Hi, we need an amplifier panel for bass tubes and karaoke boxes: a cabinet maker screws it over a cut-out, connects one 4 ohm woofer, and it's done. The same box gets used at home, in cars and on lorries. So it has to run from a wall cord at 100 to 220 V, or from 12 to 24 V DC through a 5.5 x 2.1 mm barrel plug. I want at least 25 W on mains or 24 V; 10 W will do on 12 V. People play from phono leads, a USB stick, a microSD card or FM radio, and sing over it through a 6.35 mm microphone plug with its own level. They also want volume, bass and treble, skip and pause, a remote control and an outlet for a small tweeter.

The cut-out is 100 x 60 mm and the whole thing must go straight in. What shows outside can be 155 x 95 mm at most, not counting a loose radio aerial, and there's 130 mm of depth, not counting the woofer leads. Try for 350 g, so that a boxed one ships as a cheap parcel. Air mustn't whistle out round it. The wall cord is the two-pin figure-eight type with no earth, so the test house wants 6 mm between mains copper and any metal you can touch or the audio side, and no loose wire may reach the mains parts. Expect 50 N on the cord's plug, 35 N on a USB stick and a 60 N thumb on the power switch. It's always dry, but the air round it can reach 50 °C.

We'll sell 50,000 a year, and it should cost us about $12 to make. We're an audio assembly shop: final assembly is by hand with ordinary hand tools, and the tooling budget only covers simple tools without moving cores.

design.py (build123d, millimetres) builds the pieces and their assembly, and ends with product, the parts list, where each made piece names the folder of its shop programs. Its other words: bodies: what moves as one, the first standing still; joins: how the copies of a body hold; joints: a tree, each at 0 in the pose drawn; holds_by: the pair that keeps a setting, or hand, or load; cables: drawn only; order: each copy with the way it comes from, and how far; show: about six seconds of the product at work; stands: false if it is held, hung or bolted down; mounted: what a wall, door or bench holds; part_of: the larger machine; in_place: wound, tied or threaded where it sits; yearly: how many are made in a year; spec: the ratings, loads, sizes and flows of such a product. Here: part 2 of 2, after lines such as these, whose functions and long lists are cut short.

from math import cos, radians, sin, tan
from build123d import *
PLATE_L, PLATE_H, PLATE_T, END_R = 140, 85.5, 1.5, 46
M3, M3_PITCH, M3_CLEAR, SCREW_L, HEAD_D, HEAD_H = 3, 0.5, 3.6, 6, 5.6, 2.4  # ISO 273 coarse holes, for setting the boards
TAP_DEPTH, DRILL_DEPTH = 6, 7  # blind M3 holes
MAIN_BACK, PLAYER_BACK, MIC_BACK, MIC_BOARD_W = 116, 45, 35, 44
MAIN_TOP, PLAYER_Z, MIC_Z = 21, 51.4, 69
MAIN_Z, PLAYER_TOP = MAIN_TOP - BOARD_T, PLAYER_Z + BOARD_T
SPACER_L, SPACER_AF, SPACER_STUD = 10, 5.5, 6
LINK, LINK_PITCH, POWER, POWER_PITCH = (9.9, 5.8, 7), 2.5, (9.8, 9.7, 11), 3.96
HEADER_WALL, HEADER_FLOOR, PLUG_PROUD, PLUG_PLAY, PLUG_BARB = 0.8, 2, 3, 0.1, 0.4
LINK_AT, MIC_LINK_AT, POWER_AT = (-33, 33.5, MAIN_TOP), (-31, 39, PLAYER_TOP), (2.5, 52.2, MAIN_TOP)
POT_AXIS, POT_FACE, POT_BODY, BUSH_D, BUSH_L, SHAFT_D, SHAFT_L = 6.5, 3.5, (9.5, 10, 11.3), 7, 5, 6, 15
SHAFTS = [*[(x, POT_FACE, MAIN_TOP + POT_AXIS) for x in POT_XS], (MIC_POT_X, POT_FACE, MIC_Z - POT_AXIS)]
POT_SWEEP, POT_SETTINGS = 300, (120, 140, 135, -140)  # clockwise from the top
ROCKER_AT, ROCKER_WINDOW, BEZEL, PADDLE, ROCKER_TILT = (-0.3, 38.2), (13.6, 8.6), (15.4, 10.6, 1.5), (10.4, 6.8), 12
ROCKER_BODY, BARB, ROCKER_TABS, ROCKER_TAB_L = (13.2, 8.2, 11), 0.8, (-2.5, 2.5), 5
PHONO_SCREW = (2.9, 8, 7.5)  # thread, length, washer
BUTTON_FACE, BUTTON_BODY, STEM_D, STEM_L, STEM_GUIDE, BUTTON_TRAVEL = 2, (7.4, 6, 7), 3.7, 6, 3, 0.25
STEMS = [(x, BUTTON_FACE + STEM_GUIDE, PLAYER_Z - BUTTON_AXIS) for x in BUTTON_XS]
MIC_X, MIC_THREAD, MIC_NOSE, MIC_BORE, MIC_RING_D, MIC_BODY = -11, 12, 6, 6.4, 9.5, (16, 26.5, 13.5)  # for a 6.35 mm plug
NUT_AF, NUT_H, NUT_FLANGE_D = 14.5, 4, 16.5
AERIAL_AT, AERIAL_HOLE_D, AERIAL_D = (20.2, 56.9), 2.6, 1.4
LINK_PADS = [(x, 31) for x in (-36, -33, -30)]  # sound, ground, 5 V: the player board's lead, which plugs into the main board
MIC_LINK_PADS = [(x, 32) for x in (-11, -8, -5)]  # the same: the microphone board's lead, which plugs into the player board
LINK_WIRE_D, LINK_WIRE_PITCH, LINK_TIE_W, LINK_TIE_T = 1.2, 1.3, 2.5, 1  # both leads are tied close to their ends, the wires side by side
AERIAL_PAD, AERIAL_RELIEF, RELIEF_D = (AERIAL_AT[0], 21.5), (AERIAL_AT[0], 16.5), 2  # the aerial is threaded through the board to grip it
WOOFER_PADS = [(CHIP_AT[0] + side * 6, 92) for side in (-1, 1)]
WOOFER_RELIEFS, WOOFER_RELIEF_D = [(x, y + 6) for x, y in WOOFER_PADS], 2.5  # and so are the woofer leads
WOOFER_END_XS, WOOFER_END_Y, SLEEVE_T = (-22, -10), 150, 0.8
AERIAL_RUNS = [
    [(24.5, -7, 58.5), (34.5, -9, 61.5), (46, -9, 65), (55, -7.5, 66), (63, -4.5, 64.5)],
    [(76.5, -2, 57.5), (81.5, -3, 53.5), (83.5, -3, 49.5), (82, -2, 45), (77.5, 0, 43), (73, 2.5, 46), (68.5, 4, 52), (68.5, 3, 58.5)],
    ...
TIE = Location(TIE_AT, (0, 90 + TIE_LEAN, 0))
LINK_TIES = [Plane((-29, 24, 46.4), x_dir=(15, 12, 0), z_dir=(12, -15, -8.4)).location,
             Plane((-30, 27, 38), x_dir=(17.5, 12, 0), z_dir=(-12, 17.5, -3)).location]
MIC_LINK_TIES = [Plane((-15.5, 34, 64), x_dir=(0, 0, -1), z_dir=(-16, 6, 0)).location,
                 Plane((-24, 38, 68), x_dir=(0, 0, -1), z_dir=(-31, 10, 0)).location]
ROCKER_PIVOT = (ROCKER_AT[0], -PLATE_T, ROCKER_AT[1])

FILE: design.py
def wire(d, colour, points, start, end):
    """A lead through points; it leaves along start and arrives along end."""
    ways = [start, *[tuple((Vector(b) - Vector(a)).normalized()) for a, b in zip(points, points[2:])], end]
    return {"d": d, "finish": colour + " plastic", "through": [["frame", point, way] for point, way in zip(points, ways)]}

def aerial():
    x, z = AERIAL_AT
    points = [(*AERIAL_PAD, PLAYER_Z), (x, (AERIAL_PAD[1] + AERIAL_RELIEF[1]) / 2, PLAYER_Z - 3), (*AERIAL_RELIEF, PLAYER_Z - 0.5),
              (*AERIAL_RELIEF, PLAYER_TOP + 1), (x, 13, z), (x, 4, z), (x, -PLATE_T, z), (x + 0.5, -4, z), *AERIAL_RUNS[0]]
    for k, run in enumerate(AERIAL_RUNS[1:]):
        points += [tuple((TIE * Pos((k % 2 - 0.5) * AERIAL_D, (k // 2 - 1.5) * AERIAL_D)).position), *run]
    return wire(AERIAL_D, "black", points, BELOW, (1, 0, -0.25))


def plug_entry(place, size, x):
    """Where a lead enters the top of a plug, x from its middle."""
    return place[0] + x, place[1], place[2] + size[2] + PLUG_PROUD


def rocker_lead(side):
    """Hooked through its tab, soldered and sleeved at the bench; its plug passes through the rocker's window."""
    tab = (ROCKER_AT[0] + ROCKER_TABS[side > 0], ROCKER_BODY[2] + ROCKER_TAB_L - PLATE_T, ROCKER_AT[1])
    x, y, z = plug_entry(POWER_AT, POWER, side * POWER_PITCH / 2)
    return wire(2, "red", [tab, (tab[0], 28, z + 1), (x, y - 12, z + 10), (x, y - 3, z + 10), (x, y, z)], BACK, BELOW)


def tied(tie, n):
    """Where a link's wire passes through one of its ties."""
    return tuple((tie * Pos((n - 1) * LINK_WIRE_PITCH, 0)).position)


def link_lead(n):
    """Long enough to be plugged in while the player board is held above its place."""
    (x, y), (u, v, z) = LINK_PADS[n], plug_entry(LINK_AT, LINK, (n - 1) * LINK_PITCH)
    points = [(x, y, PLAYER_Z), tied(LINK_TIES[0], n), (x + 12, 16, z + 12), (u + 12, 16, z + 3), tied(LINK_TIES[1], n), (u, v, z)]
    return wire(LINK_WIRE_D, LINK_COLOURS[n], points, BELOW, BELOW)


def mic_lead(n):
    (x, y), (u, v, z) = MIC_LINK_PADS[n], plug_entry(MIC_LINK_AT, LINK, (n - 1) * LINK_PITCH)
    return wire(LINK_WIRE_D, LINK_COLOURS[n], [(x, y, MIC_Z), *[tied(tie, n) for tie in MIC_LINK_TIES], (u, v, z)], BELOW, BELOW)

def woofer_lead(n, colour):
    """About 220 long: down through its relief hole, then once round behind the audio side."""
    (x, y), (_, hole_y), loop_y = WOOFER_PADS[n], WOOFER_RELIEFS[n], MAIN_BACK + 12 - 3 * n
    loop = [(u, loop_y + k, z) for k, (u, z) in enumerate(((x + 10, 13), (0, 26), (0, 50), (-22, 64), (-44, 52), (-46, 28)))]
    points = [(x, y, MAIN_TOP), (x, (y + hole_y) / 2, MAIN_TOP + 4), (x, hole_y, MAIN_TOP + 1), (x, hole_y, MAIN_Z - 1),
              (x, hole_y + 8, MAIN_Z - 4), *loop, (x - 4, WOOFER_END_Y - 12, 8), (WOOFER_END_XS[n], WOOFER_END_Y, SLEEVE_T + 1.2)]
    return wire(2, colour, points, ABOVE, BACK)


def copies(name, first, last):
    return [f"{name}-{n}" for n in range(first, last + 1)]


def put(way, *names, travel=20):
    return {"put": list(names), "from": way, "travel": travel}


ABOVE, BELOW, FRONT, BACK, LEFT = (0, 0, 1), (0, 0, -1), (0, -1, 0), (0, 1, 0), (-1, 0, 0)
CONTROLS, KEYS, LINK_COLOURS = ("volume", "treble", "bass", "mic volume"), ("previous", "play", "next"), ("white", "black", "red")
POT = "9 mm potentiometer 50 k, 300 degrees, knurled 6 mm shaft, two frame legs 9.5 apart"
ROCKER = "snap-in rocker switch 15 x 10, on-off, 6 A"
PHONO = "right-angle RCA socket pair"
USB = "right-angle USB-A socket"
BUTTON = "right-angle tact switch 6 x 6, 0.25 mm, 1.6 N"
DC_JACK = "right-angle barrel jack 5.5 x 2.1, 24 V 5 A"
INLET = "IEC 60320 C8 board inlet 250 V 2.5 A, two anchor legs"
MIC_JACK = "6.35 mm switched mono jack socket, M12 x 1 nose"
SCREW = "ISO7045 M3x6 with nylon thread lock patch"
TERMINAL = "fully insulated locking crimp receptacle 4.8 x 0.5"

product = {
    "name": "Oval plate amplifier with media player",
    "yearly": 50000,

    "pieces": {
        "Plate": {"folder": "plate", "material": "steel DC01", "finish": "black paint"},
        "Gasket": {"folder": "gasket", "material": "foam", "finish": "black foam"},
        "Left bracket": {"folder": "left_bracket", "material": "aluminium 6063-T6", "finish": "aluminium"},
        "Right bracket": {"folder": "right_bracket", "material": "aluminium 6063-T6", "finish": "aluminium"},
        "Heat sink": {"folder": "heat_sink", "material": "aluminium 6063-T6", "finish": "aluminium"},
        "Main board": {"folder": "main_board", "material": "FR4", "finish": "green plastic"},
        "Player board": {"folder": "player_board", "material": "FR4", "finish": "green plastic"},
        "Mic board": {"folder": "mic_board", "material": "FR4", "finish": "green plastic"},
        "Mains cover": {"folder": "mains_cover", "material": "PC V0", "finish": "black plastic"},
        "Mains tray": {"folder": "mains_tray", "material": "PC V0", "finish": "black plastic"},
        "Transformer": {"bought": "RM10 ferrite flyback transformer 19 V 60 W, 600 uH, leakage under 9 uH, 42:9:7 turns, reinforced insulation, "
                                  "core wrapped in three layers of polyester tape, 3 kV AC from each winding and to foil round the wrap",
                        "finish": "yellow plastic", "grams": 33},
        "Switch heat sink": {"bought": "TO-220 heat sink 16 x 12 x 28 with spring clip and two solder pins", "finish": "aluminium", "grams": 6},
        "Link header": {"bought": "JST XH 3-pin top-entry header, 3 A", "finish": "white plastic", "grams": 0.3},
        "Link plug": {"bought": "JST XH 3-pin plug with crimp contacts, 3 A", "finish": "white plastic", "grams": 0.3},
        "Rocker header": {"bought": "JST VH 2-pin shrouded top-entry header, 10 A", "finish": "white plastic", "grams": 0.7},
        "Rocker plug": {"bought": "JST VH 2-pin locking plug with crimp contacts, 10 A", "finish": "white plastic", "grams": 0.7},
        "Pot": {"bought": POT, "finish": "zinc steel", "grams": 2.5},
        "Pot shaft": {"bought": POT, "finish": "black plastic", "grams": 0.5},
        "Tweeter socket": {"bought": "right-angle 2-pin shrouded header, 2.5 mm pitch, 3 A", "finish": "white plastic", "grams": 0.3},
        "DC jack": {"bought": DC_JACK, "finish": "black plastic", "grams": 1.2},
        "DC pin": {"bought": DC_JACK, "finish": "nickel", "grams": 0.2},
        "Inlet": {"bought": INLET, "finish": "black plastic", "grams": 5},
        "Inlet pin": {"bought": INLET, "finish": "nickel", "grams": 0.5},
        "Rocker frame": {"bought": ROCKER, "finish": "black plastic", "grams": 1.5},
        "Rocker": {"bought": ROCKER, "finish": "black plastic", "grams": 0.3},
        "Phono block": {"bought": PHONO, "finish": "black plastic", "grams": 3},
        "Phono barrel": {"bought": PHONO, "finish": "nickel", "grams": 0.8},
        "White insert": {"bought": PHONO, "finish": "white plastic", "grams": 0.2},
        "Red insert": {"bought": PHONO, "finish": "#b5301f plastic", "grams": 0.2},
        "USB socket": {"bought": USB, "finish": "nickel", "grams": 1.5},
        "USB tongue": {"bought": USB, "finish": "white plastic", "grams": 0.3},
        "Card socket": {"bought": "push-push microSD socket", "finish": "nickel", "grams": 0.5},
        "IR jack": {"bought": "3.5 mm three-pole jack socket", "finish": "black plastic", "grams": 0.6},
        "Button switch": {"bought": BUTTON, "finish": "nickel", "grams": 0.5},
        "Button": {"bought": BUTTON, "finish": "black plastic", "grams": 0.1},
        "Lamp": {"bought": "red 3 mm LED, 2 V 5 mA, leads bent over a spacer", "finish": "#e8480f plastic", "grams": 0.4},
        "IR receiver": {"bought": "38 kHz infrared receiver, 3.3 V, leads bent over a holder", "finish": "black plastic", "grams": 0.4},
        "Mic jack": {"bought": MIC_JACK, "finish": "black plastic", "grams": 5,
                     "threads": [{"male": True, "d": MIC_THREAD, "pitch": 1, "from": [0, 0, POT_AXIS], "to": [0, -MIC_NOSE, POT_AXIS]}]},
        "Mic ring": {"bought": MIC_JACK, "finish": "chrome", "grams": 1},
        "Jack nut": {"bought": "flange nut M12 x 1 for jack sockets", "material": "PA6", "finish": "black plastic",
                     "threads": [{"male": False, "d": MIC_THREAD, "pitch": 1, "from": [0, 0, 0], "to": [0, 0, NUT_H]}]},
        "Spacer": {"bought": "hexagon spacer M3 x 10, male and female", "material": "brass C360", "finish": "brass",
                   "threads": [{"male": False, "d": M3, "pitch": M3_PITCH, "from": [0, 0, SPACER_L], "to": [0, 0, SPACER_L - TAP_DEPTH]},
                               {"male": True, "d": M3, "pitch": M3_PITCH, "from": [0, 0, 0], "to": [0, 0, -SPACER_STUD]}]},
        "Aerial grommet": {"bought": "flanged rubber cable sleeve for a 2.6 mm hole", "material": "rubber EPDM", "finish": "black rubber"},
        "Plate screw": {"bought": SCREW, "finish": "blackened steel"},
        "Board screw": {"bought": SCREW, "finish": "zinc steel"},
        "Phono screw": {"bought": "washer-head screw for plastics 2.9 x 8", "material": "cold-heading steel C10C", "finish": "blackened steel",
                        "threads": [{"male": True, "d": PHONO_SCREW[0], "pitch": -1.1, "from": [0, 0, 0], "to": [0, 0, -PHONO_SCREW[1]]}]},
        "Cover screw": {"bought": "TAPPING 2.9x9.5", "finish": "zinc steel"},
        "Woofer terminal": {"bought": TERMINAL, "material": "brass C260", "finish": "tin", "grams": 0.5},
        "Terminal sleeve": {"bought": TERMINAL, "material": "PA6", "finish": "white plastic", "grams": 0.3},
        "Tie": {"bought": "twist tie", "finish": "black plastic", "grams": 0.1},
        "Link tie": {"bought": "nylon cable tie 2.5 x 100, trimmed", "finish": "white plastic", "grams": 0.1},
    },
    "bodies": {"frame": [], "rocker": ["Rocker-1"],
               **{name: [f"Pot shaft-{n}"] for n, name in enumerate(CONTROLS, 1)},
               **{name: [f"Button-{n}"] for n, name in enumerate(KEYS, 1)}},
    "joins": [["Gasket-1", "Plate-1", "glue"],  # it is self-adhesive
              ["Rocker frame-1", "Plate-1", "snap"], ["Aerial grommet-1", "Plate-1", "press"],
              ["Rocker plug-1", "Rocker header-1", "snap"], *[[f"Link plug-{n}", f"Link header-{n}", "snap"] for n in (1, 2)],
              *[[pin, "Inlet-1", "press"] for pin in copies("Inlet pin", 1, 2)],
              *[[part, "Main board-1", "solder"] for part in
                (*copies("Pot", 1, 3), "Tweeter socket-1", "DC jack-1", "Inlet-1", "Transformer-1", "Switch heat sink-1", "Link header-1", "Rocker header-1")],
              *[[part, "Player board-1", "solder"] for part in
                (*copies("Button switch", 1, 3), "Phono block-1", "USB socket-1", "Card socket-1", "IR jack-1", "Lamp-1", "IR receiver-1", "Link header-2")],
              *[[part, "Mic board-1", "solder"] for part in ("Pot-4", "Mic jack-1")]],
    # The stops, the rocker's sprung plunger, the pots' wipers and the domes that return the buttons are undrawn, in the bought units
    "joints": [
        {"name": "power", "type": "hinge", "on": "frame", "moves": "rocker", "at": ROCKER_PIVOT, "axis": ABOVE,
         "range": [0, 2 * ROCKER_TILT], "holds_by": ["Rocker frame-1", "Rocker-1"]},
        *[{"name": name, "type": "hinge", "on": "frame", "moves": name, "at": place, "axis": BACK,
           "range": [-POT_SWEEP / 2 - turn, POT_SWEEP / 2 - turn], "holds_by": [f"Pot-{n}", f"Pot shaft-{n}"]}
          for n, (name, place, turn) in enumerate(zip(CONTROLS, SHAFTS, POT_SETTINGS), 1)],
        *[{"name": name, "type": "slide", "on": "frame", "moves": name, "at": place, "axis": BACK, "range": [0, BUTTON_TRAVEL]}
          for name, place in zip(KEYS, STEMS)]],
    "cables": [aerial(), rocker_lead(-1), rocker_lead(1), *[lead(n) for lead in (link_lead, mic_lead) for n in range(3)],
               woofer_lead(0, "red"), woofer_lead(1, "black")],
    # Every lead is soldered to its board or switch beforehand, and the links are tied then too, though their ties stand last here;
    # the aerial is threaded through the grommet as the plate goes on
    "order": [
        {"put": ["Main board-1"]},
        *[put(ABOVE, f"Pot-{n}", f"Pot shaft-{n}") for n in (1, 2, 3)],
        put(ABOVE, "DC jack-1", "DC pin-1"),
        put(ABOVE, "Inlet-1", *copies("Inlet pin", 1, 2)),
        put(ABOVE, "Tweeter socket-1", "Transformer-1", "Switch heat sink-1", "Link header-1", "Rocker header-1", travel=35),
        put(ABOVE, "Left bracket-1", "Right bracket-1"),
        put(BELOW, *copies("Board screw", 3, 8)),
        put(ABOVE, *copies("Spacer", 1, 4)),
        put(ABOVE, "Heat sink-1", travel=30),  # with thermal paste on its ridge and its side, which is undrawn
        put(LEFT, "Board screw-13"),
        put(BELOW, *copies("Board screw", 1, 2)),
        put(ABOVE, "Mains cover-1", travel=35),
        put(BELOW, "Mains tray-1"),
        put(BELOW, *copies("Cover screw", 1, 3)),
        put(ABOVE, "Link plug-1"),
        {"group": "player", "steps": [
            {"put": ["Player board-1"]},
            put(ABOVE, "Card socket-1", "Link header-2"),
            put(BELOW, "Phono block-1", *copies("Phono barrel", 1, 2), "White insert-1", "Red insert-1"),
            put(BELOW, "USB socket-1", "USB tongue-1"),
            *[put(BELOW, f"Button switch-{n}", f"Button-{n}") for n in (1, 2, 3)],
            put(BELOW, "IR jack-1", "Lamp-1", "IR receiver-1")]},
        put(ABOVE, "@player", travel=30),
        put(ABOVE, *copies("Board screw", 9, 12)),  # tightened once the phono screw has drawn the board forward
        put(FRONT, "Gasket-1", travel=35),  # eased over the sockets in plain view before the plate comes, and then its liner is peeled
        {"group": "microphone", "steps": [{"put": ["Mic board-1"]}, put(BELOW, "Mic jack-1", "Mic ring-1"), put(BELOW, "Pot-4", "Pot shaft-4")]},
        put(BACK, "@microphone"),
        {"group": "front", "steps": [{"put": ["Plate-1"]}, put(BACK, "Aerial grommet-1")]},
        put(FRONT, "@front", travel=35),
        put(FRONT, *copies("Plate screw", 1, 4), "Phono screw-1", "Jack nut-1"),
        put(FRONT, "Rocker frame-1", "Rocker-1"),
        put(ABOVE, "Rocker plug-1", "Link plug-2"),
        *[put(BACK, f"Woofer terminal-{n}", f"Terminal sleeve-{n}") for n in (1, 2)],
        {"put": ["Tie-1", *copies("Link tie", 1, 4)], "in_place": "tied"}],
    "show": [{"move": {"volume": -240}, "seconds": 1}, {"move": {"power": 2 * ROCKER_TILT}, "seconds": 0.5}, {"light": True, "seconds": 0.5},
             {"move": {"play": BUTTON_TRAVEL}, "seconds": 0.3}, {"move": {"play": 0}, "seconds": 0.3}, {"move": {"volume": -60}, "seconds": 1.2},
             {"move": {"treble": -140, "bass": -70}, "seconds": 1.2}, {"move": {"mic volume": 170}, "seconds": 1}],
    "stands": False, "mounted": ["Plate-1"], "part_of": "bass tube loudspeaker",  # the six wood screws belong to the cabinet
    # The inlet has no earth pin: mains copper keeps 6 mm from the plate, the brackets and the audio side, and is covered on both faces (class II)
    "spec": {"volts": 220, "watts": 50, "size": [PLATE_L, None, PLATE_H], "grams": 400, "use": "vehicle", "celsius": [-20, 60], "ambient": 50,
             "loads": [*[{"on": "Inlet-1", "newtons": 50, "way": way} for way in (BACK, FRONT)], {"on": "USB socket-1", "newtons": 35, "way": BACK},
                       {"on": "Rocker frame-1", "newtons": 60, "way": BACK}]},  # plugs going in and out, and a thumb
}
